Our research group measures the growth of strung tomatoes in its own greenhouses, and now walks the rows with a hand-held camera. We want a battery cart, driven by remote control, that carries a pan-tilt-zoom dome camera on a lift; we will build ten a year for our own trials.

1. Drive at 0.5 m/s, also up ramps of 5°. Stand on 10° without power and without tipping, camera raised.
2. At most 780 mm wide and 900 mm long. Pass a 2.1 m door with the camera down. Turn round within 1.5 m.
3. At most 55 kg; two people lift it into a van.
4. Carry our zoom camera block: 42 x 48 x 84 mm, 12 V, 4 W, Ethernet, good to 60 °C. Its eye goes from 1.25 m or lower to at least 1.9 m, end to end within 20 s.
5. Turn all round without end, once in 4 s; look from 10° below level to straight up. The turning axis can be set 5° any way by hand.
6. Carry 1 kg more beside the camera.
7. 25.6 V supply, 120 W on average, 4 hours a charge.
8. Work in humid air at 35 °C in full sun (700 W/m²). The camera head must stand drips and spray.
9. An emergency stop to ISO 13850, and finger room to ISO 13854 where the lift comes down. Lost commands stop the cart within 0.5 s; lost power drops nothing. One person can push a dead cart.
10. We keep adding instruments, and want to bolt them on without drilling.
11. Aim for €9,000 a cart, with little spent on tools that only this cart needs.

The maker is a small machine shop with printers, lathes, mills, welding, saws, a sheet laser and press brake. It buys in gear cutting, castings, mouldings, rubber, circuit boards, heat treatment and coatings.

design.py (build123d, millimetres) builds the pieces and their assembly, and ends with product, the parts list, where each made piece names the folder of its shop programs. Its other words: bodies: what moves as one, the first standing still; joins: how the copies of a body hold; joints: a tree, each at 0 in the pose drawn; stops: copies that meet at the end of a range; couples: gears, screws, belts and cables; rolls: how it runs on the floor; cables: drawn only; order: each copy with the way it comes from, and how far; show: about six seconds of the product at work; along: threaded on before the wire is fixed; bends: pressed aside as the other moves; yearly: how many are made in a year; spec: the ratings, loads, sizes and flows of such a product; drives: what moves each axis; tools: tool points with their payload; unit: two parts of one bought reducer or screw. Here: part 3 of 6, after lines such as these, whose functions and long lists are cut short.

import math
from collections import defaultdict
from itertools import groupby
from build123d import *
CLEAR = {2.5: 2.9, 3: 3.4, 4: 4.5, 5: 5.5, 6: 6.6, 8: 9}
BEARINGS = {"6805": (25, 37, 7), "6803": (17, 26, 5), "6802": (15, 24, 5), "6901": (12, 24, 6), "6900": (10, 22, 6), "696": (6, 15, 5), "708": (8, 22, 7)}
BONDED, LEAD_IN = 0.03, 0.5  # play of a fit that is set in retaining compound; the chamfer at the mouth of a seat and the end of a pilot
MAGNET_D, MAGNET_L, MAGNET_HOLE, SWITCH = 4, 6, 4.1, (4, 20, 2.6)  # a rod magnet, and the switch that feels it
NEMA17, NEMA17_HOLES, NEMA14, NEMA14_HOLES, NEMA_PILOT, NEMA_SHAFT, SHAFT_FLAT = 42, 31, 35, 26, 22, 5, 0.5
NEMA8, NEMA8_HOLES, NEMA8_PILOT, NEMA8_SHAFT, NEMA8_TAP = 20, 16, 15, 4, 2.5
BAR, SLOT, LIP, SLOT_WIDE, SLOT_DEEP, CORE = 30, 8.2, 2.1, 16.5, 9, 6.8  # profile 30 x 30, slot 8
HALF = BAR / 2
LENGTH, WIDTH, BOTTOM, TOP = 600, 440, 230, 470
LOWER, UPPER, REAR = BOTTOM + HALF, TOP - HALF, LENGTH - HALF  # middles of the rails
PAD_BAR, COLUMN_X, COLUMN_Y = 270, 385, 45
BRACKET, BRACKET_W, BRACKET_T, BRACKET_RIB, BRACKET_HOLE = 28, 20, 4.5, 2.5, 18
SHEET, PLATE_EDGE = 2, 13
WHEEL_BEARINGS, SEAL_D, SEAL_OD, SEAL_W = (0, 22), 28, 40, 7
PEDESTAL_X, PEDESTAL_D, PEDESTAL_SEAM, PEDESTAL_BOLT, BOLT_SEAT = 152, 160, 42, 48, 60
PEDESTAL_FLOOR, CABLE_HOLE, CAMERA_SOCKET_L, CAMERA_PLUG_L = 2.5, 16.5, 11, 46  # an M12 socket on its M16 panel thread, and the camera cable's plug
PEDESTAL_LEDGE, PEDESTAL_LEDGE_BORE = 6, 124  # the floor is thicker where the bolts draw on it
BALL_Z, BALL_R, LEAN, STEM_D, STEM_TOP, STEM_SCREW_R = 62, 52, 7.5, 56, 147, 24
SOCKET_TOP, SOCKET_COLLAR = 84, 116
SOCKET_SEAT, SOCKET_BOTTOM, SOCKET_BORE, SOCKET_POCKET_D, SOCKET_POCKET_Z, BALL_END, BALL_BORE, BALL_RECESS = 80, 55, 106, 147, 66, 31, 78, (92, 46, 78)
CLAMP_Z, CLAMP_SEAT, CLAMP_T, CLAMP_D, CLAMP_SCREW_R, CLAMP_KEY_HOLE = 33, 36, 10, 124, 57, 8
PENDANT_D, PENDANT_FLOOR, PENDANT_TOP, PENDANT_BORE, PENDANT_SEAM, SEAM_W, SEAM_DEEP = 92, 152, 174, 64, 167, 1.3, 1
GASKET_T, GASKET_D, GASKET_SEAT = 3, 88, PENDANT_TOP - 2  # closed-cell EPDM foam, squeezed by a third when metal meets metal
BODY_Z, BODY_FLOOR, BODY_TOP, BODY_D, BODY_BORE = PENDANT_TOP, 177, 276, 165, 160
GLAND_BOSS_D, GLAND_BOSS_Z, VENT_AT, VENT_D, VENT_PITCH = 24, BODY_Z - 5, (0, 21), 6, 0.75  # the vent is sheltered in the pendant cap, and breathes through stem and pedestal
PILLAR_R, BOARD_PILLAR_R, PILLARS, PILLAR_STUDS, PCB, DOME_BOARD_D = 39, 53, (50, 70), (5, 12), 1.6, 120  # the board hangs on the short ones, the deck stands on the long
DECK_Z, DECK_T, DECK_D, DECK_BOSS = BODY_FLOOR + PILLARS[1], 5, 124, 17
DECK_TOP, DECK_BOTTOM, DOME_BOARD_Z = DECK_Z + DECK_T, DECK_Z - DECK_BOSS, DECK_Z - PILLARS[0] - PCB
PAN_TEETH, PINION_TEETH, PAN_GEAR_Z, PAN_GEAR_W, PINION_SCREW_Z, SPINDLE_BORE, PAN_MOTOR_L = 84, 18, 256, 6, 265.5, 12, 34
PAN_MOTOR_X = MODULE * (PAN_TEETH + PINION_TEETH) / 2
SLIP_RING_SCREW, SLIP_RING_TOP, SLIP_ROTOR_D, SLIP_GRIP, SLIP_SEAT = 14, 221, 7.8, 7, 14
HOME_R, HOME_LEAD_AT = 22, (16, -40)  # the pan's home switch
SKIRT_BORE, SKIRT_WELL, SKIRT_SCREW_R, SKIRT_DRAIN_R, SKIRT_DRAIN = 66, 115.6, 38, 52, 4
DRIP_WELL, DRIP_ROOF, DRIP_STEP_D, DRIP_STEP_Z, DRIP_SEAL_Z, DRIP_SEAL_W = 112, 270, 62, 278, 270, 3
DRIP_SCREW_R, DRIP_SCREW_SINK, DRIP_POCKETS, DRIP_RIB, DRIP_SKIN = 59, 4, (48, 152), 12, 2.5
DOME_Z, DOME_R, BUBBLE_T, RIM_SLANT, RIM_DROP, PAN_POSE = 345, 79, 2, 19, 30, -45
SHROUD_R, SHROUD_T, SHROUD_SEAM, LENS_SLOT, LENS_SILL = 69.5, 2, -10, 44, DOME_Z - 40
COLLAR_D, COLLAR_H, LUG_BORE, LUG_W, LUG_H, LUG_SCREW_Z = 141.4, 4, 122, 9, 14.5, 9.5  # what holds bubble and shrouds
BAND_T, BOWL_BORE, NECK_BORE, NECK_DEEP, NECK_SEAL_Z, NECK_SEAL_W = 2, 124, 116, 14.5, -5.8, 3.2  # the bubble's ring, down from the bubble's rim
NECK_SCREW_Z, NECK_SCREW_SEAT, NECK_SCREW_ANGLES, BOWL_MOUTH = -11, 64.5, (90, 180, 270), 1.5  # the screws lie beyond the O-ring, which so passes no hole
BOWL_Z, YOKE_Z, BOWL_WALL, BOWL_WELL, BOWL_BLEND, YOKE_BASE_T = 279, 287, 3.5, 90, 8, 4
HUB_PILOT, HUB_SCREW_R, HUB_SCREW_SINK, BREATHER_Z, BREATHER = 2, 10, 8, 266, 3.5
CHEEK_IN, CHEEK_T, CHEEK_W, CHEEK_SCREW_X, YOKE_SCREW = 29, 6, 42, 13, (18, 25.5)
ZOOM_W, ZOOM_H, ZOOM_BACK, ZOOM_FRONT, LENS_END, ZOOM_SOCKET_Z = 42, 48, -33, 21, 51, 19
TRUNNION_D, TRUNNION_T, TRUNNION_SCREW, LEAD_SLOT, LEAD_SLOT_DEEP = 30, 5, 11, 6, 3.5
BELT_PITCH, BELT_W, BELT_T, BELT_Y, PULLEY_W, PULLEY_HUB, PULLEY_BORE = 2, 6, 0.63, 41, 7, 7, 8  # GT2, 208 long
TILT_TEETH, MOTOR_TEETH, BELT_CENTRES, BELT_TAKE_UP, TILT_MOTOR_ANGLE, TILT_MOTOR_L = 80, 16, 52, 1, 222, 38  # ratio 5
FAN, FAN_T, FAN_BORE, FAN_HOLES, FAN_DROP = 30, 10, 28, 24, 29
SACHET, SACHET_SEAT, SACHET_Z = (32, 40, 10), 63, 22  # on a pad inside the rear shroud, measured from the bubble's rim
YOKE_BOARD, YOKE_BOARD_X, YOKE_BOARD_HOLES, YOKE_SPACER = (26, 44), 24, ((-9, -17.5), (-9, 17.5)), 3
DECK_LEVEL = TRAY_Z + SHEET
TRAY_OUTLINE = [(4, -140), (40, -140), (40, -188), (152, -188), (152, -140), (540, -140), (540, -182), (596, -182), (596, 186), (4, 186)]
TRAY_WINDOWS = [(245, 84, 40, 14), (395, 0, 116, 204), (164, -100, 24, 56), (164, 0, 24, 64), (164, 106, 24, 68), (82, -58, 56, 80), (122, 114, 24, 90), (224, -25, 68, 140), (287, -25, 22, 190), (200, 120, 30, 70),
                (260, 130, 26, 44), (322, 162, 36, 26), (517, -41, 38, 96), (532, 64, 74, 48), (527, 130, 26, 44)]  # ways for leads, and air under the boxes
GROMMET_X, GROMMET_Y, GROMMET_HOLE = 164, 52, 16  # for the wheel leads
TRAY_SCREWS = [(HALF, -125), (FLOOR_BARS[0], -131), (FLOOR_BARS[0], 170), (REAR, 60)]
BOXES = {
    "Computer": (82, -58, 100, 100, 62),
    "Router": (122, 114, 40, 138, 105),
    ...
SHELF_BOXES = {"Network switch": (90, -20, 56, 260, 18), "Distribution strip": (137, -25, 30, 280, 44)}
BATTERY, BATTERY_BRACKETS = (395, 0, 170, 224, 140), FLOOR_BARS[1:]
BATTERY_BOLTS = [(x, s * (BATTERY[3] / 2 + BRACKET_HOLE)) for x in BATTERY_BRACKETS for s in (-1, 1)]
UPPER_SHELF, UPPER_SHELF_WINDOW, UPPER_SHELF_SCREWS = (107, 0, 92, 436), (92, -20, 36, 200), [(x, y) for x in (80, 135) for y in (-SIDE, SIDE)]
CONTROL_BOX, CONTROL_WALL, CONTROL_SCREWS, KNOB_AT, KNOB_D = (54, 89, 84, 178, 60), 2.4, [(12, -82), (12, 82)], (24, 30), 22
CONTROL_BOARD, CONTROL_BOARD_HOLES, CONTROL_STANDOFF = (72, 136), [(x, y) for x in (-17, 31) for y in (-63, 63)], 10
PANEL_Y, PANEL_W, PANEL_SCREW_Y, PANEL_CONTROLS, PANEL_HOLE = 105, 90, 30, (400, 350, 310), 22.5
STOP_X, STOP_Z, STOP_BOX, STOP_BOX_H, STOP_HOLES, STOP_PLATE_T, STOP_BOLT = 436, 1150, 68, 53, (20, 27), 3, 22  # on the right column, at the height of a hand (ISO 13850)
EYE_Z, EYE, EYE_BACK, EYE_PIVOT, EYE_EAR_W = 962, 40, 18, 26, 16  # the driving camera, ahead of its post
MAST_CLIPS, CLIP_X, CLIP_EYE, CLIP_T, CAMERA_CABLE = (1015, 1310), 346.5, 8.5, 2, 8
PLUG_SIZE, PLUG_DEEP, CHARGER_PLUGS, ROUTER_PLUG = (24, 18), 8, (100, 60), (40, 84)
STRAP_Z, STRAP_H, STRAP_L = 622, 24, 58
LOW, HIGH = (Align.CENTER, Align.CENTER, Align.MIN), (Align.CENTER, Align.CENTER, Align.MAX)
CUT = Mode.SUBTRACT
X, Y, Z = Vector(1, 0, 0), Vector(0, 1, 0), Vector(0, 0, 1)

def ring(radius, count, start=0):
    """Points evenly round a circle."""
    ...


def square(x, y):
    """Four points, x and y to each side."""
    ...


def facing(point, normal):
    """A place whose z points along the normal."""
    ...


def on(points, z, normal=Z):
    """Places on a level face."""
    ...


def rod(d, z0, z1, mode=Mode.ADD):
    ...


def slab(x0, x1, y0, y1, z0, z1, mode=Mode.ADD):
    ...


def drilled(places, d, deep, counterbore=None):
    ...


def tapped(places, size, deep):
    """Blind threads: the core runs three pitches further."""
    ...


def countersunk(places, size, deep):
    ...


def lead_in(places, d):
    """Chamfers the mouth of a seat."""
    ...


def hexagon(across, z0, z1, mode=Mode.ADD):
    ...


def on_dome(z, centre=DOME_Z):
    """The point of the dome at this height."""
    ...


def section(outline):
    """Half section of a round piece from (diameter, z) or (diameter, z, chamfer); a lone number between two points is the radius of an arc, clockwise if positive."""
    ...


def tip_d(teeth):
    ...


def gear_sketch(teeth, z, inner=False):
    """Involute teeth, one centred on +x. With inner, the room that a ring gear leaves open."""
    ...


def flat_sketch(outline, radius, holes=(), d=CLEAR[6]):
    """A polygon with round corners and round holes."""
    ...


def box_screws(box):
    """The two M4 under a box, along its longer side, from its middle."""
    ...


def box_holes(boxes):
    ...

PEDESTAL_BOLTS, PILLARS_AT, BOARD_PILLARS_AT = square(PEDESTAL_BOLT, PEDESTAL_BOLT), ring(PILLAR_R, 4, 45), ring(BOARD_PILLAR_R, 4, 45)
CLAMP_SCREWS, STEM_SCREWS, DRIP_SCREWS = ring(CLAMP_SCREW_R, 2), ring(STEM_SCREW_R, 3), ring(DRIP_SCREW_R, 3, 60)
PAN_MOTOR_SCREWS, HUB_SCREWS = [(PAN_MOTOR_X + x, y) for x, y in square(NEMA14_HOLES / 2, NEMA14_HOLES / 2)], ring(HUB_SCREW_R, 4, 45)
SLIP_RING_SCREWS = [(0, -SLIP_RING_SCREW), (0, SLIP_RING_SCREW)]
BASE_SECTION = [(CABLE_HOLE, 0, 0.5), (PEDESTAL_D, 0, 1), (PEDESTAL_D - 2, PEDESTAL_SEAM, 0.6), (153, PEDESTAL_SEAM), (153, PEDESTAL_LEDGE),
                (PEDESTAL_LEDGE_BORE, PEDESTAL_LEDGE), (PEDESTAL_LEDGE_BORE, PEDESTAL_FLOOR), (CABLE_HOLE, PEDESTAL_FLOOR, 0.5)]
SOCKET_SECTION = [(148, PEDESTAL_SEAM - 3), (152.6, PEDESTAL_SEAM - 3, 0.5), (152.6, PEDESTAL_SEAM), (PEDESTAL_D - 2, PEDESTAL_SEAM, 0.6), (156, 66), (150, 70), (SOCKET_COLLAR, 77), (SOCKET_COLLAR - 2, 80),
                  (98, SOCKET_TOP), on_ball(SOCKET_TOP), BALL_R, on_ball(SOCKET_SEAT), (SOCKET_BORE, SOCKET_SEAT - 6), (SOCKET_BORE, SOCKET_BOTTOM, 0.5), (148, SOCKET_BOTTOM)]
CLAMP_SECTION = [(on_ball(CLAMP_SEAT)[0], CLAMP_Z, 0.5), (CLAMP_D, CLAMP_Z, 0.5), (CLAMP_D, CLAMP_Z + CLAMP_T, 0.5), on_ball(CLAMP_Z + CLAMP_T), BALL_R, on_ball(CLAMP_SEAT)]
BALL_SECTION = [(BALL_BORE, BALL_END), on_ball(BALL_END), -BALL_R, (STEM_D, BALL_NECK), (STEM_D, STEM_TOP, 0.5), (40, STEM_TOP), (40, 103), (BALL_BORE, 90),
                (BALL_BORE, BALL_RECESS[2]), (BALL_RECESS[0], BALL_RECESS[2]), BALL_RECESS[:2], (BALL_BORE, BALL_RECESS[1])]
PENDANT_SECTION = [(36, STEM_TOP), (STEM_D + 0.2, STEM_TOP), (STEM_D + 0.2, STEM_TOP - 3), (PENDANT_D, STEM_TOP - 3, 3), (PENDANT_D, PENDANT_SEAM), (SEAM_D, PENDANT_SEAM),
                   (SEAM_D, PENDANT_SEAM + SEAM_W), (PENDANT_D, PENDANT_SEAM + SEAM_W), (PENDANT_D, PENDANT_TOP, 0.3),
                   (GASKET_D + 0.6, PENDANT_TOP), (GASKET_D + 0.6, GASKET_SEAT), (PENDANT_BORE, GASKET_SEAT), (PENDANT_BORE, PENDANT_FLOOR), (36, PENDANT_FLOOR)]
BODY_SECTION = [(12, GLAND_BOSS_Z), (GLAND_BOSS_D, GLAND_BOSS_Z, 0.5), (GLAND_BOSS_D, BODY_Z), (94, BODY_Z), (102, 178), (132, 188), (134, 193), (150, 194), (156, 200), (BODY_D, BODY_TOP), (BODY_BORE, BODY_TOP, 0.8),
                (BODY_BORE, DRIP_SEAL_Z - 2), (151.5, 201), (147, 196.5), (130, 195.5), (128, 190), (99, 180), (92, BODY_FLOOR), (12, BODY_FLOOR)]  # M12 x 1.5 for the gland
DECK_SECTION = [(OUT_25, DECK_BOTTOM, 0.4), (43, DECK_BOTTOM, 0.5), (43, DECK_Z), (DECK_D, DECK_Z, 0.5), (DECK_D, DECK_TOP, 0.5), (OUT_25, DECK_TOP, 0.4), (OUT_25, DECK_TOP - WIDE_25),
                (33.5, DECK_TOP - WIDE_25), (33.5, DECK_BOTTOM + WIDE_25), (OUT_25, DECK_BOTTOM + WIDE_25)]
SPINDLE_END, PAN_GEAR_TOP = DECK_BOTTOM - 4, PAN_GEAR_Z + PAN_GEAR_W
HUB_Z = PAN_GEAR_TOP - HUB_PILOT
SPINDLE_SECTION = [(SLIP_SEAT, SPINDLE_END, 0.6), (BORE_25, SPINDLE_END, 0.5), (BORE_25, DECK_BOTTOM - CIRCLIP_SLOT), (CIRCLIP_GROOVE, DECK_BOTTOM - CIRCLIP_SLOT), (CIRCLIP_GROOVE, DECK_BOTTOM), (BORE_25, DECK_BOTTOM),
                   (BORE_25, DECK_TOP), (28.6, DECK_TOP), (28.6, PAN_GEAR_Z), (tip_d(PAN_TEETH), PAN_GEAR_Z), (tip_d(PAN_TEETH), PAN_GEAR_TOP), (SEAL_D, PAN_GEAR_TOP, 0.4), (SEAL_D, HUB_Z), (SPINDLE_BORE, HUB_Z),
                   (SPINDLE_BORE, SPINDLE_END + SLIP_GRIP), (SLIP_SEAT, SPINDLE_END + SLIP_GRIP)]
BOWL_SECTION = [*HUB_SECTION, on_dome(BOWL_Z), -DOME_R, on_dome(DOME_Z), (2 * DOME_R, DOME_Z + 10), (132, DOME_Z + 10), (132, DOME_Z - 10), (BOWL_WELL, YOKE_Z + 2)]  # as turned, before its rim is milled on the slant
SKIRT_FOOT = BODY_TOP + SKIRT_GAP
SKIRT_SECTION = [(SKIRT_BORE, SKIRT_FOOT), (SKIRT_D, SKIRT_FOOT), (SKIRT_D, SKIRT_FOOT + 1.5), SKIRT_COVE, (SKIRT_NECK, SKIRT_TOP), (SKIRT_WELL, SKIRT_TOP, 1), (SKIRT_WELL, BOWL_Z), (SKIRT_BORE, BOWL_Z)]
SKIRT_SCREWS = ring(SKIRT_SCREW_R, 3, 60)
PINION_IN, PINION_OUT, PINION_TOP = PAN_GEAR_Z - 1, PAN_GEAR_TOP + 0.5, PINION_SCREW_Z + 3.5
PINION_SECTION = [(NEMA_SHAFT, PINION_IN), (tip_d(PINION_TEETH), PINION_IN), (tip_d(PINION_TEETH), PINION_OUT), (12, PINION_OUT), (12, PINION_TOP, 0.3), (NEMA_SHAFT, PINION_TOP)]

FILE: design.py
DRIP_D, DRIP_GROOVE, NECK_GROOVE = BODY_BORE - 0.4, BODY_BORE - 4, BOWL_BORE - 4  # O-ring cords 2.5, squeezed by a fifth
DRIP_LAP, DRIP_RIM, PAN_SEAL_Z = DECK_TOP - 3, DRIP_SEAL_Z - 2, DRIP_STEP_Z - SEAL_W
DRIP_SECTION = [(SEAL_OD - 4, DRIP_ROOF), (DRIP_WELL, DRIP_ROOF), (DRIP_WELL, DECK_TOP), (DECK_D + 0.1, DECK_TOP), (DECK_D + 0.1, DRIP_LAP, 0.5), (DECK_D + 4, DRIP_LAP), (DECK_D + 4, DRIP_RIM), (DRIP_D, DRIP_RIM, 0.8),
                (DRIP_D, DRIP_SEAL_Z), (DRIP_GROOVE, DRIP_SEAL_Z), (DRIP_GROOVE, DRIP_SEAL_Z + DRIP_SEAL_W), (DRIP_D, DRIP_SEAL_Z + DRIP_SEAL_W), (DRIP_D, BODY_TOP), (DRIP_STEP_D, BODY_TOP),
                (DRIP_STEP_D, DRIP_STEP_Z, 0.5), (SEAL_OD, DRIP_STEP_Z, 0.5), (SEAL_OD, PAN_SEAL_Z), (SEAL_OD - 4, PAN_SEAL_Z)]
RIM_PLANE = Pos(0, 0, DOME_Z) * Rot(0, RIM_SLANT, 0) * Pos(0, 0, -RIM_DROP)  # where the bubble meets its ring
BOWL_LEDGE, NECK_D, NECK_SEAL = -NECK_DEEP - 0.5, BOWL_BORE - 0.1, (NECK_SEAL_Z - NECK_SEAL_W / 2, NECK_SEAL_Z + NECK_SEAL_W / 2)
BAND_SECTION = [(NECK_BORE, -NECK_DEEP), (NECK_D, -NECK_DEEP, 0.6), (NECK_D, NECK_SEAL[0]), (NECK_GROOVE, NECK_SEAL[0]), (NECK_GROOVE, NECK_SEAL[1]), (NECK_D, NECK_SEAL[1]), (NECK_D, -BAND_T),
                on_dome(-BAND_T, RIM_DROP), on_dome(0, RIM_DROP), (COLLAR_D, 0), (COLLAR_D, COLLAR_H, 0.5), (2 * (SHROUD_R - SHROUD_T), COLLAR_H), (2 * (SHROUD_R - SHROUD_T), LUG_H, 0.5),
                (LUG_BORE, LUG_H), (LUG_BORE, 0), (NECK_BORE, 0)]
LUG_SCREWS = [Rot(0, 0, angle) * facing((SHROUD_R, 0, LUG_SCREW_Z), X) for angle in (135, 225, 45, 315)]
NECK_SCREWS = [Rot(0, 0, angle) * facing((NECK_SCREW_SEAT, 0, NECK_SCREW_Z), X) for angle in NECK_SCREW_ANGLES]
SHROUD_SCREWS = [RIM_PLANE * place for place in LUG_SCREWS]
SACHET_AT = RIM_PLANE * Location(Plane((-SACHET_SEAT, 0, SACHET_Z), Z, X))
CHEEK_FOOT = DOME_Z - YOKE_Z - YOKE_BASE_T
CHEEK_SCREWS = square(CHEEK_SCREW_X, CHEEK_IN + CHEEK_T / 2)
TILT_MOTOR_AT, TILT_MOTOR_SCREWS = Rot(0, 0, TILT_MOTOR_ANGLE) * Pos(BELT_CENTRES, 0), square(NEMA8_HOLES / 2, NEMA8_HOLES / 2)  # on its cheek
FAN_AT, FAN_SCREWS = Pos(0, -FAN_DROP), [(FAN_HOLES / 2, -FAN_HOLES / 2), (-FAN_HOLES / 2, FAN_HOLES / 2)]  # on the other cheek
YOKE_BOARD_SCREWS, YOKE_BOARD_Z = [(YOKE_BOARD_X + x, y) for x, y in YOKE_BOARD_HOLES], YOKE_BASE_T + YOKE_SPACER
TRUNNION_SCREWS = [(-TRUNNION_SCREW, 0), (TRUNNION_SCREW, 0)]
TRUNNION_GAP, PULLEY_SEAT = CHEEK_IN - ZOOM_W / 2, BELT_Y - PULLEY_W / 2 - ZOOM_W / 2
IDLE_SHOULDER, IDLE_TRUNNION_L, DRIVE_TRUNNION_L = TRUNNION_GAP + CHEEK_T - BEARINGS["6802"][2], TRUNNION_GAP + CHEEK_T + 1, PULLEY_SEAT + PULLEY_W + PULLEY_HUB
DRIVE_TRUNNION_SECTION = [(0, 0), (TRUNNION_D, 0, 0.3), (TRUNNION_D, TRUNNION_T, 0.3), (13, TRUNNION_T), (13, TRUNNION_GAP), (10, TRUNNION_GAP), (10, PULLEY_SEAT, 0.4), (PULLEY_BORE - 0.02, PULLEY_SEAT),
                          (PULLEY_BORE - 0.02, DRIVE_TRUNNION_L, 0.4), (0, DRIVE_TRUNNION_L)]
IDLE_TRUNNION_SECTION = [(SPINDLE_BORE, 0), (TRUNNION_D, 0, 0.3), (TRUNNION_D, TRUNNION_T, 0.3), (17, TRUNNION_T), (17, IDLE_SHOULDER), (15, IDLE_SHOULDER), (15, IDLE_TRUNNION_L, 0.4), (SPINDLE_BORE, IDLE_TRUNNION_L)]


def make_pedestal_base():
    with BuildPart() as base:
        revolve(section(BASE_SECTION), Axis.Z)
        drilled(on(PEDESTAL_BOLTS, 0, -Z), CLEAR[6], PEDESTAL_LEDGE)
        drilled(on(CLAMP_SCREWS, 0, -Z), CLAMP_KEY_HOLE, 3)  # the swivel is set from below, between the shelf's tubes; they drain it too
    return base.part


def make_camera_socket():
    with BuildPart() as socket:  # z = 0 is the pedestal's underside
        revolve(section([(0, -3), (12, -3), (12, -CAMERA_SOCKET_L, 0.4), (15, -CAMERA_SOCKET_L), (15, -3), (20, -3), (20, 0), (16, 0), (16, 10, 0.8), (0, 10)]), Axis.Z)
    return socket.part


def make_socket_nut():
    with BuildPart() as nut:
        hexagon(19, 0, 3)
        rod(16, 0, 3, CUT)
    return nut.part


def make_camera_plug():
    with BuildPart() as plug:  # z = 0 is the socket's mouth; the gland at its end grips the cable's jacket
        revolve(section([(0, -CAMERA_PLUG_L), (17, -CAMERA_PLUG_L, 2.5), (17, -34), (20, -34), (20, -12), (17, -12), (17, -10), (20, -10), (20, 0, 1), (12, 0), (12, 7, 0.5), (0, 7)]), Axis.Z)
    return plug.part


def socket_pocket_sketch():
    """The socket's underside is hollow between the ribs that take its bolts and screws."""
    with BuildSketch(Plane.XY.offset(SOCKET_BOTTOM)) as sketch:
        Circle(SOCKET_POCKET_D / 2)
        Circle(SOCKET_BORE / 2 - 6, mode=CUT)
        Rectangle(PEDESTAL_D, 10, mode=CUT)
        with PolarLocations(0, 2, 45, 180):
            Rectangle(PEDESTAL_D, 16, mode=CUT)
        fillet(sketch.vertices(), 5.5)
    return sketch.sketch


def make_ball_socket():
    with BuildPart() as socket:
        revolve(section(SOCKET_SECTION), Axis.Z)
        extrude(socket_pocket_sketch(), amount=SOCKET_POCKET_Z - SOCKET_BOTTOM, dir=Z, mode=CUT)
        drilled(on(PEDESTAL_BOLTS, SOCKET_TOP), CLEAR[6], SOCKET_TOP - PEDESTAL_SEAM, (11, SOCKET_TOP - BOLT_SEAT))
        tapped(on(CLAMP_SCREWS, SOCKET_BOTTOM, -Z), 4, 10)
    return socket.part


def make_clamp_ring():
    with BuildPart() as clamp:
        revolve(section(CLAMP_SECTION), Axis.Z)
        drilled(on(CLAMP_SCREWS, CLAMP_Z, -Z), CLEAR[4], CLAMP_T)
    return clamp.part


def make_ball_stem():
    with BuildPart() as stem:
        revolve(section(BALL_SECTION), Axis.Z)
        tapped(on(STEM_SCREWS, STEM_TOP), 4, 9)
    return stem.part


def make_pendant_cap():
    with BuildPart() as cap:
        revolve(section(PENDANT_SECTION), Axis.Z)
        drilled(on(STEM_SCREWS, PENDANT_FLOOR), CLEAR[4], PENDANT_FLOOR - STEM_TOP)
        tapped(on(PILLARS_AT, GASKET_SEAT), 4, 9)
    return cap.part


def make_body_gasket():
    with BuildPart() as gasket:
        rod(GASKET_D, 0, GASKET_T)
        rod(PENDANT_BORE, 0, GASKET_T, CUT)
        drilled(on(PILLARS_AT, GASKET_T), CLEAR[4], GASKET_T)
    return gasket.part


def make_camera_body():
    with BuildPart() as body:
        revolve(section(BODY_SECTION), Axis.Z)
        drilled(on(PILLARS_AT, BODY_FLOOR), CLEAR[4], BODY_FLOOR - BODY_Z)
        drilled(on([VENT_AT], BODY_FLOOR), VENT_D, BODY_FLOOR - BODY_Z)
    return body.part


def make_vent():
    """A swing of 40 K in ten minutes moves 40 ml of air a minute, which it passes at 1 kPa; so the seals and the bubble's bead bear next to no pressure."""
    with BuildPart() as vent:  # z = 0 is its seat
        hexagon(10, 0, 3)
        revolve(section([(0, -4), (VENT_D, -4, 0.4), (VENT_D, 0), (9.6, 0), (9.6, 6, 0.8), (0, 6)]), Axis.Z)
        rod(3, -4, 4.5, CUT)
        with PolarLocations(0, 2, 0, 180):
            slab(-5, 5, -1, 1, 3.5, 4.5, CUT)  # the membrane lies under these openings
    return vent.part


DOME_BOARD_HOLES = [(*p, 4.3) for p in BOARD_PILLARS_AT] + [(*p, 3.2) for p in SLIP_RING_SCREWS] + [(*p, 9) for p in PILLARS_AT] + [(0, 0, 10)]


def make_dome_board():
    with BuildPart() as board:
        rod(DOME_BOARD_D, 0, PCB)
        for x, y, d in DOME_BOARD_HOLES:
            drilled(on([(x, y)], PCB), d, PCB)
    return board.part


def make_slip_ring():
    foot = DOME_BOARD_Z + PCB
    with BuildPart() as stator:
        rod(36, foot, foot + 5)
        rod(22, foot, SLIP_RING_TOP)
        rod(SLIP_ROTOR_D + 0.2, foot + 6, SLIP_RING_TOP, CUT)
        drilled(on(SLIP_RING_SCREWS, foot, -Z), 3, 5)
    return stator.part


def make_slip_ring_rotor():
    foot, top = DOME_BOARD_Z + PCB + 6.1, SPINDLE_END + SLIP_GRIP
    with BuildPart() as rotor:
        revolve(section([(0, foot), (SLIP_ROTOR_D, foot), (SLIP_ROTOR_D, top, 0.8), (0, top)]), Axis.Z)
    return rotor.part


def make_slip_ring_sleeve():
    bore, outside, top = SLIP_ROTOR_D - 0.3, SLIP_SEAT + 0.3, SPINDLE_END + SLIP_GRIP
    with BuildPart() as sleeve:  # soft, so that the spindle turns the slip ring without bearing on it; a shoulder backs it while the rotor enters
        revolve(section([(bore, SPINDLE_END, 1), (outside, SPINDLE_END), (outside, top, 0.5), (bore, top)]), Axis.Z)
    return sleeve.part


def make_pan_deck():
    with BuildPart() as deck:
        revolve(section(DECK_SECTION), Axis.Z)
        drilled(on(PILLARS_AT, DECK_TOP), CLEAR[4], DECK_T)
        drilled(on(BOARD_PILLARS_AT, DECK_TOP), 4, DECK_T)
        drilled(on(DRIP_SCREWS, DECK_TOP), 3, DECK_T)
        drilled(on([HOME_LEAD_AT], DECK_TOP), 6, DECK_T)
        drilled(on([(PAN_MOTOR_X, 0)], DECK_TOP), NEMA_PILOT, DECK_T)  # NEMA 14 pilot and holes
        countersunk(on(PAN_MOTOR_SCREWS, DECK_TOP), 3, DECK_T)
    return deck.part


def make_pan_spindle():
    with BuildPart() as spindle:
        revolve(section(SPINDLE_SECTION), Axis.Z)
        extrude(gear_sketch(PAN_TEETH, SPINDLE_END), amount=PAN_GEAR_TOP - SPINDLE_END, dir=Z, mode=Mode.INTERSECT)
        tapped(on(HUB_SCREWS, HUB_Z), 3, 7)
        drilled(on([(0, -HOME_R)], PAN_GEAR_Z, -Z), MAGNET_HOLE, PAN_GEAR_W)
    return spindle.part


def make_pan_pinion():
    with BuildPart() as pinion:
        revolve(section(PINION_SECTION), Axis.Z)
        rod(2 * tip_d(PINION_TEETH), PINION_IN, PINION_OUT, CUT)
        extrude(gear_sketch(PINION_TEETH, PINION_IN), amount=PINION_OUT - PINION_IN, dir=Z)
        rod(NEMA_SHAFT, PINION_IN, PINION_OUT, CUT)
        drilled([facing((6, 0, PINION_SCREW_Z), X)], 3, 6)
    return pinion.part

def drip_pocket_sketch():
    """The three hollows under the drip ring; the ribs between them stand on the deck."""
    with BuildSketch(Plane.XY.offset(DRIP_LAP)) as sketch:
        Circle(DRIP_POCKETS[1] / 2)
        Circle(DRIP_POCKETS[0] / 2, mode=CUT)
        with PolarLocations(BODY_D / 4, len(DRIP_SCREWS), 60):
            Rectangle(BODY_D / 2, DRIP_RIB, mode=CUT)
        fillet(sketch.vertices().filter_by(lambda v: abs(v.Y) > 0.1), 7.5)
    return sketch.sketch


def make_drip_ring():
    """The body's lid: an O-ring seals its rim, and a lip seal, on a step under the skirt, the bowl's hub. It is centred on the deck."""
    with BuildPart() as drip:
        revolve(section(DRIP_SECTION), Axis.Z)
        extrude(drip_pocket_sketch(), amount=BODY_TOP - DRIP_SKIN - DRIP_LAP, dir=Z, mode=CUT)
        drilled(on(DRIP_SCREWS, BODY_TOP), CLEAR[3], BODY_TOP - DECK_TOP, (6, DRIP_SCREW_SINK))
    return drip.part


def make_skirt():
    """It turns with the dome, and is its heat sink: to the air above, and across the narrow gap below to the drip ring and the body."""
    with BuildPart() as skirt:
        revolve(section(SKIRT_SECTION), Axis.Z)
        countersunk(on(SKIRT_SCREWS, SKIRT_FOOT, -Z), 3, BOWL_Z - SKIRT_FOOT)
        drilled(on(ring(SKIRT_DRAIN_R, 3), BOWL_Z), SKIRT_DRAIN, BOWL_Z - SKIRT_FOOT)
    return skirt.part


def lug_gap_sketch():
    """What is cut away between the lugs that hold the shrouds."""
    with BuildSketch(Plane.XY.offset(COLLAR_H)) as sketch:
        Circle(DOME_R)
        Circle(NECK_BORE / 2 - 8, mode=CUT)
        with PolarLocations(0, 2, 45, 180):
            Rectangle(2 * DOME_R + 2, LUG_W, mode=CUT)
    return sketch.sketch


def make_bubble_ring():
    """The bubble is bonded to its band; its neck plugs into the bowl on an O-ring, and three sealing screws hold it. z = 0 at the bubble's rim."""
    with BuildPart() as band:
        revolve(section(BAND_SECTION), Axis.Z)
        extrude(lug_gap_sketch(), amount=LUG_H - COLLAR_H, dir=Z, mode=CUT)
        drilled(LUG_SCREWS + NECK_SCREWS, 3, 10)
    return band.part


BOWL_REACH, BORE_REACH = DOME_R - BOWL_WALL - BOWL_BLEND, BOWL_BORE / 2 - 0.2 - BOWL_BLEND  # of the blend's centre, from the dome's centre and from the bore's axis


def bowl_room():
    """What a ball-ended cutter clears, coming in through the slanted bore."""
    with BuildPart() as room:
        with Locations((0, 0, DOME_Z)):
            Sphere(BOWL_REACH)
        with Locations(RIM_PLANE):
            Cylinder(BORE_REACH, 2 * DOME_R, mode=Mode.INTERSECT)
        split(bisect_by=Plane.XY.offset(YOKE_Z + BOWL_BLEND), keep=Keep.TOP)
        split(bisect_by=Plane(RIM_PLANE), keep=Keep.BOTTOM)
        offset(amount=BOWL_BLEND)
    return room.part


def make_pan_bowl():
    """Bowl and hub in one: the lip seal runs on the hub, which is screwed to the spindle, and no hole passes the floor. It carries yoke and skirt metal on metal."""
    with BuildPart() as bowl:
        revolve(section(BOWL_SECTION), Axis.Z)
        split(bisect_by=Plane(RIM_PLANE).offset(-BAND_T), keep=Keep.BOTTOM)
        with Locations(RIM_PLANE):
            Cylinder(BOWL_BORE / 2, -BOWL_LEDGE, align=HIGH, mode=CUT)
        with Locations(RIM_PLANE * Pos(0, 0, -BAND_T)):
            Cone(BOWL_BORE / 2, BOWL_BORE / 2 + BOWL_MOUTH * math.tan(math.radians(30)), BOWL_MOUTH, align=HIGH, mode=CUT)  # leads the O-ring in
        add(bowl_room(), mode=CUT)
        drilled([RIM_PLANE * place * Pos(0, 0, 8) for place in NECK_SCREWS], CLEAR[3], 12, (6, 8))
        drilled(on(HUB_SCREWS, YOKE_Z), CLEAR[3], YOKE_Z - HUB_Z, (6, HUB_SCREW_SINK))
        tapped(on(square(*YOKE_SCREW), YOKE_Z) + on(SKIRT_SCREWS, BOWL_Z, -Z), 3, 5)
        drilled([facing((SEAL_D / 2, 0, BREATHER_Z), X)], BREATHER, SEAL_D / 2)  # joins the dome's air to the body's, and so to the vent
    return bowl.part


def make_bubble():
    with BuildPart() as bubble:  # z = 0 at its rim
        with Locations((0, 0, RIM_DROP)):
            Sphere(DOME_R)
            Sphere(DOME_R - BUBBLE_T, mode=CUT)
        split(bisect_by=Plane.XY, keep=Keep.TOP)
    return bubble.part


def make_shroud(front):
    """One half of the mask inside the bubble; the lens looks out through its slot."""
    outer, inner = SHROUD_R, SHROUD_R - SHROUD_T
    with BuildPart() as shroud:
        with BuildSketch(Plane(RIM_PLANE * Rot(90, 0, 0))):
            with BuildLine():
                Polyline((inner, RIM_DROP), (inner, COLLAR_H), (outer, COLLAR_H), (outer, RIM_DROP))
                RadiusArc((0, RIM_DROP + outer), (outer, RIM_DROP), outer)
                Line((0, RIM_DROP + outer), (0, RIM_DROP + inner))
                RadiusArc((0, RIM_DROP + inner), (inner, RIM_DROP), inner)
            make_face()
        revolve(axis=Axis(RIM_PLANE.position, Plane(RIM_PLANE).z_dir))
        slab(-LENS_SLOT / 2, DOME_R, -LENS_SLOT / 2, LENS_SLOT / 2, LENS_SILL, DOME_Z + DOME_R, CUT)
        with Locations(SACHET_AT):
            Box(*SACHET[:2], inner - SACHET_SEAT + 0.5, align=HIGH)
        countersunk(SHROUD_SCREWS, 3, SHROUD_T + 0.5)
        split(bisect_by=Plane.YZ.offset(SHROUD_SEAM), keep=Keep.TOP if front else Keep.BOTTOM)
    return shroud.part


def make_yoke_base():
    with BuildPart() as base:
        with BuildSketch():
            RectangleRounded(CHEEK_W + 4, 2 * (CHEEK_IN + CHEEK_T) + 4, 4)
        extrude(amount=YOKE_BASE_T)
        drilled(on(square(*YOKE_SCREW), YOKE_BASE_T), CLEAR[3], YOKE_BASE_T)
        drilled(on([(0, 0)], YOKE_BASE_T), SPINDLE_BORE, YOKE_BASE_T)
        drilled(on(YOKE_BOARD_SCREWS, YOKE_BASE_T), 3, YOKE_BASE_T)
        countersunk(on(CHEEK_SCREWS, 0, -Z), 3, YOKE_BASE_T)
    return base.part


def make_yoke_board():
    with BuildPart() as board:
        Box(*YOKE_BOARD, PCB, align=LOW)
        drilled(on(YOKE_BOARD_HOLES, PCB), 3.2, PCB)
    return board.part


CHEEK_TAPS = [facing((s * CHEEK_SCREW_X, -CHEEK_FOOT, CHEEK_T / 2), -Y) for s in (-1, 1)]


def make_yoke_cheek():
    with BuildPart() as cheek:  # z = 0 is its outer face, the tilt axis is z; the fan blows through it onto the zoom block
        slab(-CHEEK_W / 2, CHEEK_W / 2, -CHEEK_FOOT, CHEEK_W / 2, 0, CHEEK_T)
        fillet(cheek.edges().filter_by(Axis.Z).group_by(Axis.Y)[-1], 4)
        drilled(on([(0, 0)], CHEEK_T), BEARINGS["6802"][1] + BONDED, CHEEK_T)
        lead_in(on([(0, 0)], 0, -Z), BEARINGS["6802"][1] + BONDED)
        drilled([FAN_AT * Pos(0, 0, CHEEK_T)], FAN_BORE, CHEEK_T)
        drilled([FAN_AT * place for place in on(FAN_SCREWS, CHEEK_T)], 3, CHEEK_T)
        tapped(CHEEK_TAPS, 3, 7.5)
    return cheek.part


def motor_slot_sketch(points, width):
    """The tilt motor slides in these to tighten the belt."""
    with BuildSketch(Plane(TILT_MOTOR_AT)) as sketch:
        with Locations(*points):
            SlotCenterToCenter(2 * BELT_TAKE_UP, width)
    return sketch.sketch


def make_motor_cheek():
    half, ear = CHEEK_W / 2, NEMA8 / 2 + 3
    corners = [tuple((TILT_MOTOR_AT * Pos(ear, s * ear)).position)[:2] for s in (-1, 1)]
    with BuildPart() as cheek:  # z = 0 is its outer face, the tilt axis is z
        extrude(flat_sketch([(-half, -CHEEK_FOOT), (half, -CHEEK_FOOT), (half, half), (-half, half), *corners], 3), amount=CHEEK_T, dir=Z)
        drilled(on([(0, 0)], CHEEK_T), BEARINGS["6900"][1] + BONDED, CHEEK_T)
        lead_in(on([(0, 0)], 0, -Z), BEARINGS["6900"][1] + BONDED)
        extrude(motor_slot_sketch([(0, 0)], NEMA8_PILOT + 0.1), amount=CHEEK_T, mode=CUT)  # NEMA 8 pilot and holes
        extrude(motor_slot_sketch(TILT_MOTOR_SCREWS, 2.5), amount=CHEEK_T, mode=CUT)
        tapped(CHEEK_TAPS, 3, 7.5)
    return cheek.part


def pulley_d(teeth):
    """GT2: the belt's cords run a quarter of a millimetre above the pulley."""
    return teeth * BELT_PITCH / math.pi - 0.5


def pulley_screw(hub):
    return facing((hub / 2, 0, (PULLEY_W + PULLEY_HUB) / 2), X)


def make_pulley(teeth, bore, hub, flange=0):
    half = PULLEY_W / 2
    with BuildPart() as pulley:  # z = 0 is the belt's middle
        with BuildSketch(Plane.XY.offset(-half)):
            Circle(pulley_d(teeth) / 2)
            with PolarLocations(pulley_d(teeth) / 2 - 0.2, teeth):
                Circle(0.55, mode=CUT)
        extrude(amount=PULLEY_W)
        rod(hub, half, half + PULLEY_HUB)
        if flange:
            rod(flange, -half - 1, -half)
        rod(bore, -half - 1, half + PULLEY_HUB, CUT)
        drilled([pulley_screw(hub)], 3, hub / 2)
    return pulley.part


def make_tilt_belt():
    large, small = pulley_d(TILT_TEETH) / 2, pulley_d(MOTOR_TEETH) / 2
    wrap = math.acos((large - small) / BELT_CENTRES)
    with BuildPart() as belt:  # its back alone, without its teeth
        for out, mode in ((BELT_T, Mode.ADD), (0, CUT)):
            at = lambda x, r, angle: (x + (r + out) * math.cos(angle), (r + out) * math.sin(angle))
            with BuildSketch():
                with BuildLine():
                    ThreePointArc(*[at(0, large, angle) for angle in (wrap, math.pi, -wrap)])
                    ThreePointArc(*[at(BELT_CENTRES, small, angle) for angle in (wrap, 0, -wrap)])
                    for angle in (wrap, -wrap):
                        Line(at(0, large, angle), at(BELT_CENTRES, small, angle))
                make_face()
            extrude(amount=BELT_W / 2, both=True, mode=mode)
    return belt.part


def make_fan():
    with BuildPart() as fan:
        with BuildSketch():
            RectangleRounded(FAN, FAN, 3)
            Circle(FAN_BORE / 2, mode=CUT)
        extrude(amount=FAN_T)
        rod(16, 0, FAN_T - 0.5)
        with PolarLocations(0, 4, 45):
            slab(7, FAN_BORE / 2 + 1, -1, 1, 0, 1.5)  # struts
        with PolarLocations(10, 7):
            with Locations(Pos(0, 0, 5.5) * Rot(40, 0, 0)):
                Box(6, 7, 0.8)  # blades
        drilled(on(square(FAN_HOLES / 2, FAN_HOLES / 2), FAN_T), 3.2, FAN_T)
    return fan.part


def make_sachet():
    with BuildPart() as sachet:
        Box(*SACHET, align=LOW)
        fillet(sachet.edges().group_by(Axis.Z)[-1], 4)
    return sachet.part


def make_drive_trunnion():
    with BuildPart() as trunnion:
        revolve(section(DRIVE_TRUNNION_SECTION), Axis.Z)
        drilled(on(TRUNNION_SCREWS, TRUNNION_T), CLEAR[2.5], TRUNNION_T)
        slab(-PULLEY_BORE, PULLEY_BORE, PULLEY_BORE / 2 - SHAFT_FLAT, PULLEY_BORE, DRIVE_TRUNNION_L - PULLEY_HUB, DRIVE_TRUNNION_L, CUT)  # for the pulley's set screw
    return trunnion.part


def make_idle_trunnion():
    with BuildPart() as trunnion:  # the zoom block's plug passes its bore, and the lead lies in the slot of its flange
        revolve(section(IDLE_TRUNNION_SECTION), Axis.Z)
        drilled(on(TRUNNION_SCREWS, TRUNNION_T), CLEAR[2.5], TRUNNION_T)
        slab(-LEAD_SLOT / 2, LEAD_SLOT / 2, 0, TRUNNION_D, 0, LEAD_SLOT_DEEP, CUT)
    return trunnion.part


def make_zoom_block():
    with BuildPart() as block:  # about the tilt axis, looking along x
        slab(ZOOM_BACK, ZOOM_FRONT, -ZOOM_W / 2, ZOOM_W / 2, -ZOOM_H / 2, ZOOM_H / 2)
        chamfer(block.edges().filter_by(Axis.X), 2)
        with Locations(facing((0, 0, 0), X)):
            rod(38, ZOOM_FRONT, LENS_END)
            rod(32, LENS_END - 3, LENS_END, CUT)
        slab(-5, 5, -ZOOM_W / 2 - 3.4, 0, ZOOM_SOCKET_Z, ZOOM_SOCKET_Z + 4)  # its socket, for a JST SH plug of 8 poles, 9 x 2.8
        drilled([facing((x, s * ZOOM_W / 2, 0), s * Y) for x, _ in TRUNNION_SCREWS for s in (-1, 1)], 2.5, 4)
    return block.part


def make_zoom_lens():
    with BuildPart() as lens:
        revolve(section([(0, 0), (32, 0), (32, 1), (20, 2.2), (0, 2.6)]), Axis.Z)
    return lens.part


# ================================================================ electrics

CONTROL_HOLES = [(CONTROL_BOX[0] + x, CONTROL_BOX[1] + y) for x, y in CONTROL_SCREWS]
STANDOFF_HOLES = [(CONTROL_BOX[0] + x, CONTROL_BOX[1] + y) for x, y in CONTROL_BOARD_HOLES]
GROMMETS_AT = [(GROMMET_X, -GROMMET_Y), (GROMMET_X, GROMMET_Y)]
PANEL_SCREWS = [(s * PANEL_SCREW_Y, z) for s in (-1, 1) for z in (LOWER, UPPER)]
CHARGER_SOCKETS = [Plane((0, PLUG_DEEP - BOXES["Charger"][3] / 2, z), X, -Y) for z in CHARGER_PLUGS]
ROUTER_SOCKET = Plane((PLUG_DEEP - BOXES["Router"][2] / 2, *ROUTER_PLUG), Y, -X)


def make_tray():
    with BuildPart() as tray:
        extrude(flat_sketch(TRAY_OUTLINE, 6, TRAY_SCREWS + BATTERY_BOLTS), amount=SHEET, dir=Z)
        with BuildSketch():
            for x, y, length, width in TRAY_WINDOWS:
                with Locations((x, y)):
                    RectangleRounded(length, width, 6)
        extrude(amount=SHEET, mode=CUT)
        drilled(on(box_holes(BOXES) + CONTROL_HOLES, SHEET), CLEAR[4], SHEET)
        drilled(on(STANDOFF_HOLES, SHEET), CLEAR[3], SHEET)
        drilled(on(GROMMETS_AT, SHEET), GROMMET_HOLE, SHEET)
    return tray.part


def make_grommet():
    bore, flange, lip = 12, 21, 2
    with BuildPart() as grommet:  # z = 0 is the sheet's underside
        revolve(section([(bore, -lip, 0.4), (flange, -lip, 0.8), (flange, 0), (GROMMET_HOLE, 0), (GROMMET_HOLE, SHEET), (flange, SHEET), (flange, SHEET + lip, 0.8), (bore, SHEET + lip, 0.4)]), Axis.Z)
    return grommet.part


def make_upper_shelf():
    with BuildPart() as shelf:
        with BuildSketch():
            for (x, y, length, width), mode in ((UPPER_SHELF, Mode.ADD), (UPPER_SHELF_WINDOW, CUT)):
                with Locations((x, y)):
                    RectangleRounded(length, width, 6, mode=mode)
        extrude(amount=SHEET)
        drilled(on(UPPER_SHELF_SCREWS, SHEET), CLEAR[6], SHEET)
        drilled(on(box_holes(SHELF_BOXES), SHEET), CLEAR[4], SHEET)
    return shelf.part


def make_rear_panel():
    with BuildPart() as panel:  # y is the height above the floor
        slab(-PANEL_W / 2, PANEL_W / 2, BOTTOM + 2, TOP - 2, 0, SHEET)
        fillet(panel.edges().filter_by(Axis.Z), 6)
        drilled(on(PANEL_SCREWS, SHEET), CLEAR[6], SHEET)
        drilled(on([(0, z) for z in PANEL_CONTROLS], SHEET), PANEL_HOLE, SHEET)
    return panel.part


def case(box, radius):
    """The plain case of a bought box, standing on z = 0, with its two tapped holes."""
    length, width, height = box[2:]
    with BuildPart() as shell:
        Box(length, width, height, align=LOW)
        fillet(shell.edges().filter_by(Axis.Y), radius)
        drilled(on(box_screws(box), 0, -Z), 4, 8)
    return shell.part


def plug_sketch(plane):
    with BuildSketch(plane) as sketch:
        RectangleRounded(*PLUG_SIZE, 4)
    return sketch.sketch


def make_computer():
    length, width, height = BOXES["Computer"][2:]
    with BuildPart() as computer:
        add(case(BOXES["Computer"], 5))
        slab(-length / 2 + 5, length / 2 - 5, -width / 2, 2 - width / 2, 5, height - 5, CUT)  # port panel
        with Locations(*[(x, -width / 2, 0) for x in (-36, -18, 0, 18)]):
            slab(-3.5, 3.5, 0, 10, 14, 46, CUT)
        with Locations(*[(x, 0, height) for x in range(-35, 36, 10)]):
            slab(-2, 2, -40, 40, -3, 0, CUT)  # cooling grooves
    return computer.part


def make_router():
    length, width, height = BOXES["Router"][2:]
    with BuildPart() as router:
        add(case(BOXES["Router"], 4))
        with Locations(*[(-length / 2, y, 76) for y in (-50, -30, -10)]):
            slab(0, 10, -7, 7, 0, 12, CUT)  # network sockets
        extrude(plug_sketch(ROUTER_SOCKET), amount=PLUG_DEEP, mode=CUT)
    return router.part


def make_power_injector():
    length, width, height = BOXES["Power injector"][2:]
    with BuildPart() as injector:
        add(case(BOXES["Power injector"], 9))
        with Locations((-16, 0, height), (16, 0, height)):
            slab(-7, 7, -6, 6, -10, 0, CUT)
    return injector.part


def make_wheel_driver():
    length, width, height = BOXES["Wheel driver"][2:]
    with BuildPart() as driver:
        add(case(BOXES["Wheel driver"], 3))
        slab(-length / 2, length / 2, -width / 2, 2 - width / 2, 0, height, CUT)
        with Locations(*[(-length / 2, -width / 2, z) for z in range(10, height - 10, 12)]):
            slab(0, 4, 8, 40, 0, 5, CUT)  # vents
    return driver.part


def make_wheel_driver_end():
    length, width, height = BOXES["Wheel driver"][2:]
    with BuildPart() as end:
        slab(-length / 2, length / 2, -width / 2, 2 - width / 2, 0, height)
        fillet(end.edges().filter_by(Axis.Y), 3)
        with Locations(*[(-length / 2, -width / 2, z) for z in range(10, height - 10, 12)]):
            slab(4, 20, 0, 2, 0, 5, CUT)
    return end.part


def make_charger():
    length, width, height = BOXES["Charger"][2:]
    with BuildPart() as charger:
        add(case(BOXES["Charger"], 4))
        with Locations(*[(x, 0, height) for x in range(-20, 21, 8)]):
            slab(-1.5, 1.5, -55, 55, -3, 0, CUT)
        for socket in CHARGER_SOCKETS:
            extrude(plug_sketch(socket), amount=PLUG_DEEP, mode=CUT)
    return charger.part


def make_plug():
    with BuildPart() as plug:  # a moulded plug in its socket, pointing along z
        extrude(plug_sketch(Plane.XY), amount=24)
        revolve(section([(0, 24), (16, 24), (9, 46), (0, 46)]), Axis.Z)
    return plug.part


def make_lift_driver():
    length, width, height = BOXES["Lift driver"][2:]
    with BuildPart() as driver:
        add(case(BOXES["Lift driver"], 2))
        with Locations(*[(length / 2, y, 0) for y in range(-70, 71, 14)]):
            slab(-6, 0, -4, 4, 10, height, CUT)  # fins
    return driver.part


def make_contactor():
    height = BOXES["Contactor"][4]
    with BuildPart() as contactor:
        add(case(BOXES["Contactor"], 4))
        with Locations((-13, 0), (13, 0)):
            rod(6, height, height + 10)  # studs
        slab(-1, 1, -15, 15, height, height + 12)
    return contactor.part


def make_fuse_block():
    height = BOXES["Fuse block"][4]
    with BuildPart() as block:
        add(case(BOXES["Fuse block"], 2))
        with Locations(*[(x, 0) for x in range(-20, 21, 8)]):
            slab(-2, 2, -5.5, 5.5, height, height + 6)  # mini blade fuses
    return block.part


def make_converter():
    length, width, height = BOXES["Converter 5 V"][2:]
    with BuildPart() as converter:
        add(case(BOXES["Converter 5 V"], 2))
        with Locations(*[(x, 0, height) for x in range(-28, 29, 8)]):
            slab(-2.5, 2.5, -width / 2, width / 2, -8, 0, CUT)
    return converter.part


def make_network_switch():
    length, width, height = SHELF_BOXES["Network switch"][2:]
    with BuildPart() as switch:
        add(case(SHELF_BOXES["Network switch"], 3))
        with Locations(*[(-length / 2, y, 4) for y in range(-50, 51, 20)]):
            slab(0, 10, -7, 7, 0, 10, CUT)
    return switch.part


def make_distribution_strip():
    length, width, height = SHELF_BOXES["Distribution strip"][2:]
    with BuildPart() as strip:
        add(case(SHELF_BOXES["Distribution strip"], 4))
        drilled([facing((-length / 2, y, z), -X) for y, z in ((85, 32), (-5, 34), (-130, 34), (-130, 12))], 6, 3)  # its case screws
        slab(-length / 2, 1.5 - length / 2, -85, -60, 6, height - 6, CUT)  # hanging plate
        with Locations(*[(length / 2, y, 12) for y in range(-100, 101, 40)]):
            slab(-8, 0, -10, 10, 0, 20, CUT)  # outlets
    return strip.part


BATTERY_INSERTS = [(x - BATTERY[0], s) for x in BATTERY_BRACKETS for s in (-1, 1)]


def make_battery():
    length, width, height = BATTERY[2:]
    with BuildPart() as battery:
        Box(length, width, height, align=LOW)
        fillet(battery.edges().filter_by(Axis.Z) + battery.edges().group_by(Axis.Z)[-1], 4)
        with Locations((-45, 85), (45, 85)):
            rod(16, height, height + 8)  # terminals
        drilled([facing((x, s * width / 2, BRACKET_HOLE), s * Y) for x, s in BATTERY_INSERTS], 6, 10)
    return battery.part


def make_control_cover():
    length, width, height = CONTROL_BOX[2:]
    with BuildPart() as cover:
        with BuildSketch():
            RectangleRounded(length, width, 4)
        extrude(amount=height)
        chamfer(cover.edges().group_by(Axis.Z)[-1], 1)
        slab(CONTROL_WALL - length / 2, length / 2 - CONTROL_WALL, CONTROL_WALL - width / 2, width / 2 - CONTROL_WALL, 0, height - CONTROL_WALL, CUT)
        with Locations(*CONTROL_SCREWS):
            rod(12, 0, height - 1)
        drilled(on(CONTROL_SCREWS, 0, -Z), 5, 8)  # for heat-set inserts
        drilled([facing((-length / 2, *KNOB_AT), -X)], KNOB_D - 4, CONTROL_WALL)
        slab(length / 2 - CONTROL_WALL, length / 2, -84, -50, 0, 30, CUT)  # the cables' way in
    return cover.part


def make_hole_plug():
    with BuildPart() as plug:
        hole, catch = KNOB_D - 4, -CONTROL_WALL - 0.1
        revolve(section([(0, 0), (hole - 2, 0), (hole - 2, -6), (hole - 0.6, -6), (hole + 0.8, catch), (hole - 0.2, catch), (hole - 0.2, 0), (KNOB_D + 2, 0), (KNOB_D + 2, 2.5, 1.2), (0, 2.5)]), Axis.Z)
        with PolarLocations(hole / 2, 6):
            slab(-2, 2, -1, 1, -6, 0, CUT)  # between its springy fingers
    return plug.part


def make_control_board():
    with BuildPart() as board:
        Box(*CONTROL_BOARD, PCB, align=LOW)
        drilled(on(CONTROL_BOARD_HOLES, PCB), 3.2, PCB)
    return board.part


def make_panel_control(head, height, bar=False):
    """A 22 mm panel part: the panel's face is z = 0."""
    with BuildPart() as control:
        revolve(section([(0, -36), (20, -36), (20, -14), (22, -14), (22, 0), (29, 0), (29, 5), (20, 5), (20, height - 9), (head, height - 9), (head, height, 2), (0, height)] if head > 29
                        else [(0, -36), (20, -36), (20, -14), (22, -14), (22, 0), (head, 0), (head, height, 1.5), (0, height)]), Axis.Z)
        if bar:
            slab(-12, 12, -3, 3, height, height + 12)
    return control.part


STOP_BOLTS = [(STOP_X - COLUMN_X, s * STOP_BOLT) for s in (-1, 1)]
STOP_GLAND = facing((0, -STOP_BOX / 2, STOP_BOX_H / 2), -Y)


def make_stop_plate():
    half, end = STOP_BOX / 2, STOP_X - COLUMN_X + PLATE_EDGE
    with BuildPart() as plate:  # z = 0 lies on the column, y is upright
        extrude(flat_sketch([(-half, -half), (end, -half), (end, half), (-half, half)], 5, STOP_BOLTS), amount=STOP_PLATE_T, dir=Z)
        drilled(on(square(*STOP_HOLES), STOP_PLATE_T), CLEAR[4], STOP_PLATE_T)
    return plate.part


def make_stop_box():
    with BuildPart() as box:
        Box(STOP_BOX, STOP_BOX, STOP_BOX_H, align=LOW)
        fillet(box.edges().filter_by(Axis.Z), 5)
        chamfer(box.edges().group_by(Axis.Z)[-1], 1.5)
        drilled(on(square(*STOP_HOLES), 0, -Z), 4, 8)
        drilled(on([(0, 0)], STOP_BOX_H), 22, 36)
        drilled([STOP_GLAND], 12, 12)
    return box.part


def make_panel_nut():
    with BuildPart() as nut:
        hexagon(27, 0, 5)
        rod(22, 0, 5, CUT)
    return nut.part


def make_eye_bracket():
    half, r = EYE / 2, SHEET
    with BuildPart() as bracket:  # z = 0 lies on the post
        with BuildSketch(Plane.XZ) as side:
            Rectangle(EYE + 2 * SHEET, EYE_PIVOT + EYE_EAR_W / 2, align=(Align.CENTER, Align.MIN))
            fillet(side.vertices().group_by(Axis.Y)[0], r + SHEET)
            with Locations((0, SHEET)):
                RectangleRounded(EYE, 2 * EYE, r, align=(Align.CENTER, Align.MIN), mode=CUT)
        extrude(amount=EYE_EAR_W / 2, both=True)
        drilled(on([(0, 0)], SHEET), CLEAR[6], SHEET)
        drilled([facing((s * (half + SHEET), 0, EYE_PIVOT), s * X) for s in (-1, 1)], CLEAR[3], SHEET)
    return bracket.part


def make_eye_body():
    with BuildPart() as body:
        slab(-EYE / 2, EYE / 2, -EYE / 2, EYE / 2, EYE_BACK, EYE_BACK + 32)
        fillet(body.edges().filter_by(Axis.Z), 3)
        drilled([facing((s * EYE / 2, 0, EYE_PIVOT), s * X) for s in (-1, 1)], 3, 5)
    return body.part


def make_eye_front():
    face = EYE_BACK + 32
    with BuildPart() as front:
        slab(-EYE / 2, EYE / 2, -EYE / 2, EYE / 2, face, face + 7)
        fillet(front.edges().filter_by(Axis.Z), 3)
        rod(18, face, face + 22)
        rod(12, face + 20, face + 22, CUT)
    return front.part


def clip_out(d):
    """How far the middle of a tied cable lies from the tie's seat."""
    return d / 2 + CLIP_T + 0.5


CLIP_OUT = clip_out(CAMERA_CABLE)


def make_cable_clip(d, screw, eye):
    half = screw + 0.5
    with BuildPart() as clip:  # a tie with a screw eye, drawn into the cable's jacket; z = 0 is its seat, the cable runs along y
        slab(-eye - half, 3, -half, half, 0, CLIP_T)
        with Locations(facing((0, 0, clip_out(d)), Y)):
            rod(d + 2.4, -2.4, 2.4)
            rod(d - 0.4, -2.4, 2.4, CUT)
        drilled(on([(-eye, 0)], CLIP_T), CLEAR[screw], CLIP_T)
    return clip.part


def make_bush(hole, length):
    with BuildPart() as bush:  # lines a hole that a cable passes; its mouth is z = 0, and its gripping ribs are drawn plain
        revolve(section([(hole - 1.6, -length, 0.3), (hole + 0.08, -length, 0.3), (hole + 0.08, 0), (hole - 1.6, 0, 0.3)]), Axis.Z)
    return bush.part


def make_strap():
    with BuildPart() as strap:  # round the column and the coil behind it
        with BuildSketch():
            with Locations((STRAP_L / 2 - HALF, 0)):
                RectangleRounded(STRAP_L + 3, BAR + 3, 3)
                RectangleRounded(STRAP_L, BAR, 1.5, mode=CUT)
        extrude(amount=STRAP_H)
    return strap.part


# ================================================================ where every copy sits, and the order of assembly

PLACES, BODIES, JOINS, BARS = defaultdict(list), defaultdict(list, frame=[]), [], []
HERE, SIDES, FLIP = Location(), (-1, 1), Rot(180, 0, 0)


def xyz(vector):
    return [round(c, 4) for c in vector]


def frame(origin, x, z):
    return Location(Plane(origin, x, z))


def spot(at, *point):
    """A point of a frame, in the product's coordinates."""
    return xyz((at * Pos(*point)).position)


def heading(at, way):
    """A direction of a frame, in the product's coordinates."""
    return xyz((at * Pos(way)).position - at.position)


def join(first, second, kind):
    JOINS.append([first[0], second[0], kind])

class Bench:
    """Pieces that are put together in one frame: it sets their copies and keeps the steps."""

    def __init__(self, at=HERE, body="frame"):
        self.at, self.body, self.steps = at, body, []

    def set(self, name, *places, body=None):
        first = len(PLACES[name]) + 1
        PLACES[name] += [self.at * place for place in places or [HERE]]
        copies = [f"{name}-{k}" for k in range(first, len(PLACES[name]) + 1)]
        BODIES[body or self.body] += copies
        return copies

    def step(self, copies, way, travel):
        self.steps.append({"put": copies, "from": heading(self.at, way), "travel": travel})
        return copies

    def put(self, name, way, travel, *places, body=None):
        return self.step(self.set(name, *places, body=body), way, travel)

    def screw(self, name, places, beyond=None):
        """Screws and nuts go on along their own axes; beyond is the rest of the way out, where that is longer."""
        travel = 15 + (float(name.split("x")[-1]) if "x" in name else 0)
        for way, alike in groupby(places, key=lambda place: xyz(Plane(place).z_dir)):
            if beyond:
                self.steps.append({"put": self.set(name, *alike), "path": [heading(self.at, Vector(*way) * travel), heading(self.at, beyond)]})
            else:
                self.put(name, Vector(*way), travel, *alike)

    def bearing(self, number, place, way, travel, inner=None, outer=None):
        rings = self.set(f"Inner ring {number}", place, body=inner) + self.set(f"Outer ring {number}", place, body=outer)
        self.step(rings, way, travel)
        return rings[:1], rings[1:]

    def add(self, name, other, way, travel):
        self.steps.append({"group": name, "steps": other.steps})
        self.step(["@" + name], way, travel)

    def bar(self, name, start, along, length, way=Z, end_bolts=False):
        """A slot profile; the nuts that later screws need are slid in from its end first. The heads of end bolts slide into the slots of its neighbours."""
        own, place = Bench(), frame(start, Y if along == X else X, along)
        own.steps.append({"put": (copy := own.set(name, place))})
        BARS.append((Plane(place), length, own.step([], along, length)))
        if end_bolts:
            own.screw("Button screw M8x20", [place * facing((0, 0, -LIP), -Z), place * Pos(0, 0, length + LIP)])
        self.add(copy[0].lower() + " with nuts", own, way, 40)
        return copy

    def slot_screw(self, name, through, places, beyond=None):
        """Screws into slot nuts, through so much thickness."""
        for place in places:
            nut = Plane(self.at * place).offset(-through - LIP)
            for plane, length, nuts in BARS:
                inside = plane.to_local_coords(nut.origin)
                if max(abs(inside.X), abs(inside.Y)) < HALF and 0 < inside.Z < length:
                    nuts += Bench().set("Slot nut", frame(nut.origin, plane.z_dir, nut.z_dir))
        self.screw(name, places, beyond)

    def post_bolt(self, z, way):
        """Through the middle of the front rail or castor bar at this height, into the core of its post."""
        self.screw("Screw M8x40", [facing(Vector(HALF, 0, z) + way * (HALF - SLOT_DEEP), way)])

    def bracket(self, corner, a, b, beyond=None):
        self.put("Corner bracket", (a + b).normalized(), 20, frame(corner, a, b))
        self.slot_screw("Screw M6x12", BRACKET_T, [leg_screw(corner, a, b), leg_screw(corner, b, a)], beyond)

    def plate(self, name, holes, origin, x, y, normal):
        """A joining plate, either face up."""
        origin, z = Vector(*origin), x.cross(y)
        self.put(name, normal, 20, frame(origin + (normal - z) * SHEET / 2, x, z))
        self.slot_screw("Screw M6x10", SHEET, [facing(origin + x * u + y * v + normal * SHEET, normal) for u, v in holes])

    def end_cap(self, bar, point, way):
        join(self.put("End cap", way, 20, frame(point, Y if way.X else X, way)), bar, "press")

    def boxes(self, boxes, level):
        for name, box in boxes.items():
            place = Pos(*box[:2], level + SHEET)
            self.step(self.set(name, place) + (self.set("Wheel driver end", place) if name == "Wheel driver" else []), Z, 30)
        self.screw("Screw M4x8", on(box_holes(boxes), level, -Z))


def leg_screw(corner, leg, normal, along=BRACKET_HOLE):
    return facing(Vector(*corner) + leg * along + normal * BRACKET_T, normal)


def box_frame(name):
    return Pos(*BOXES[name][:2], DECK_LEVEL)
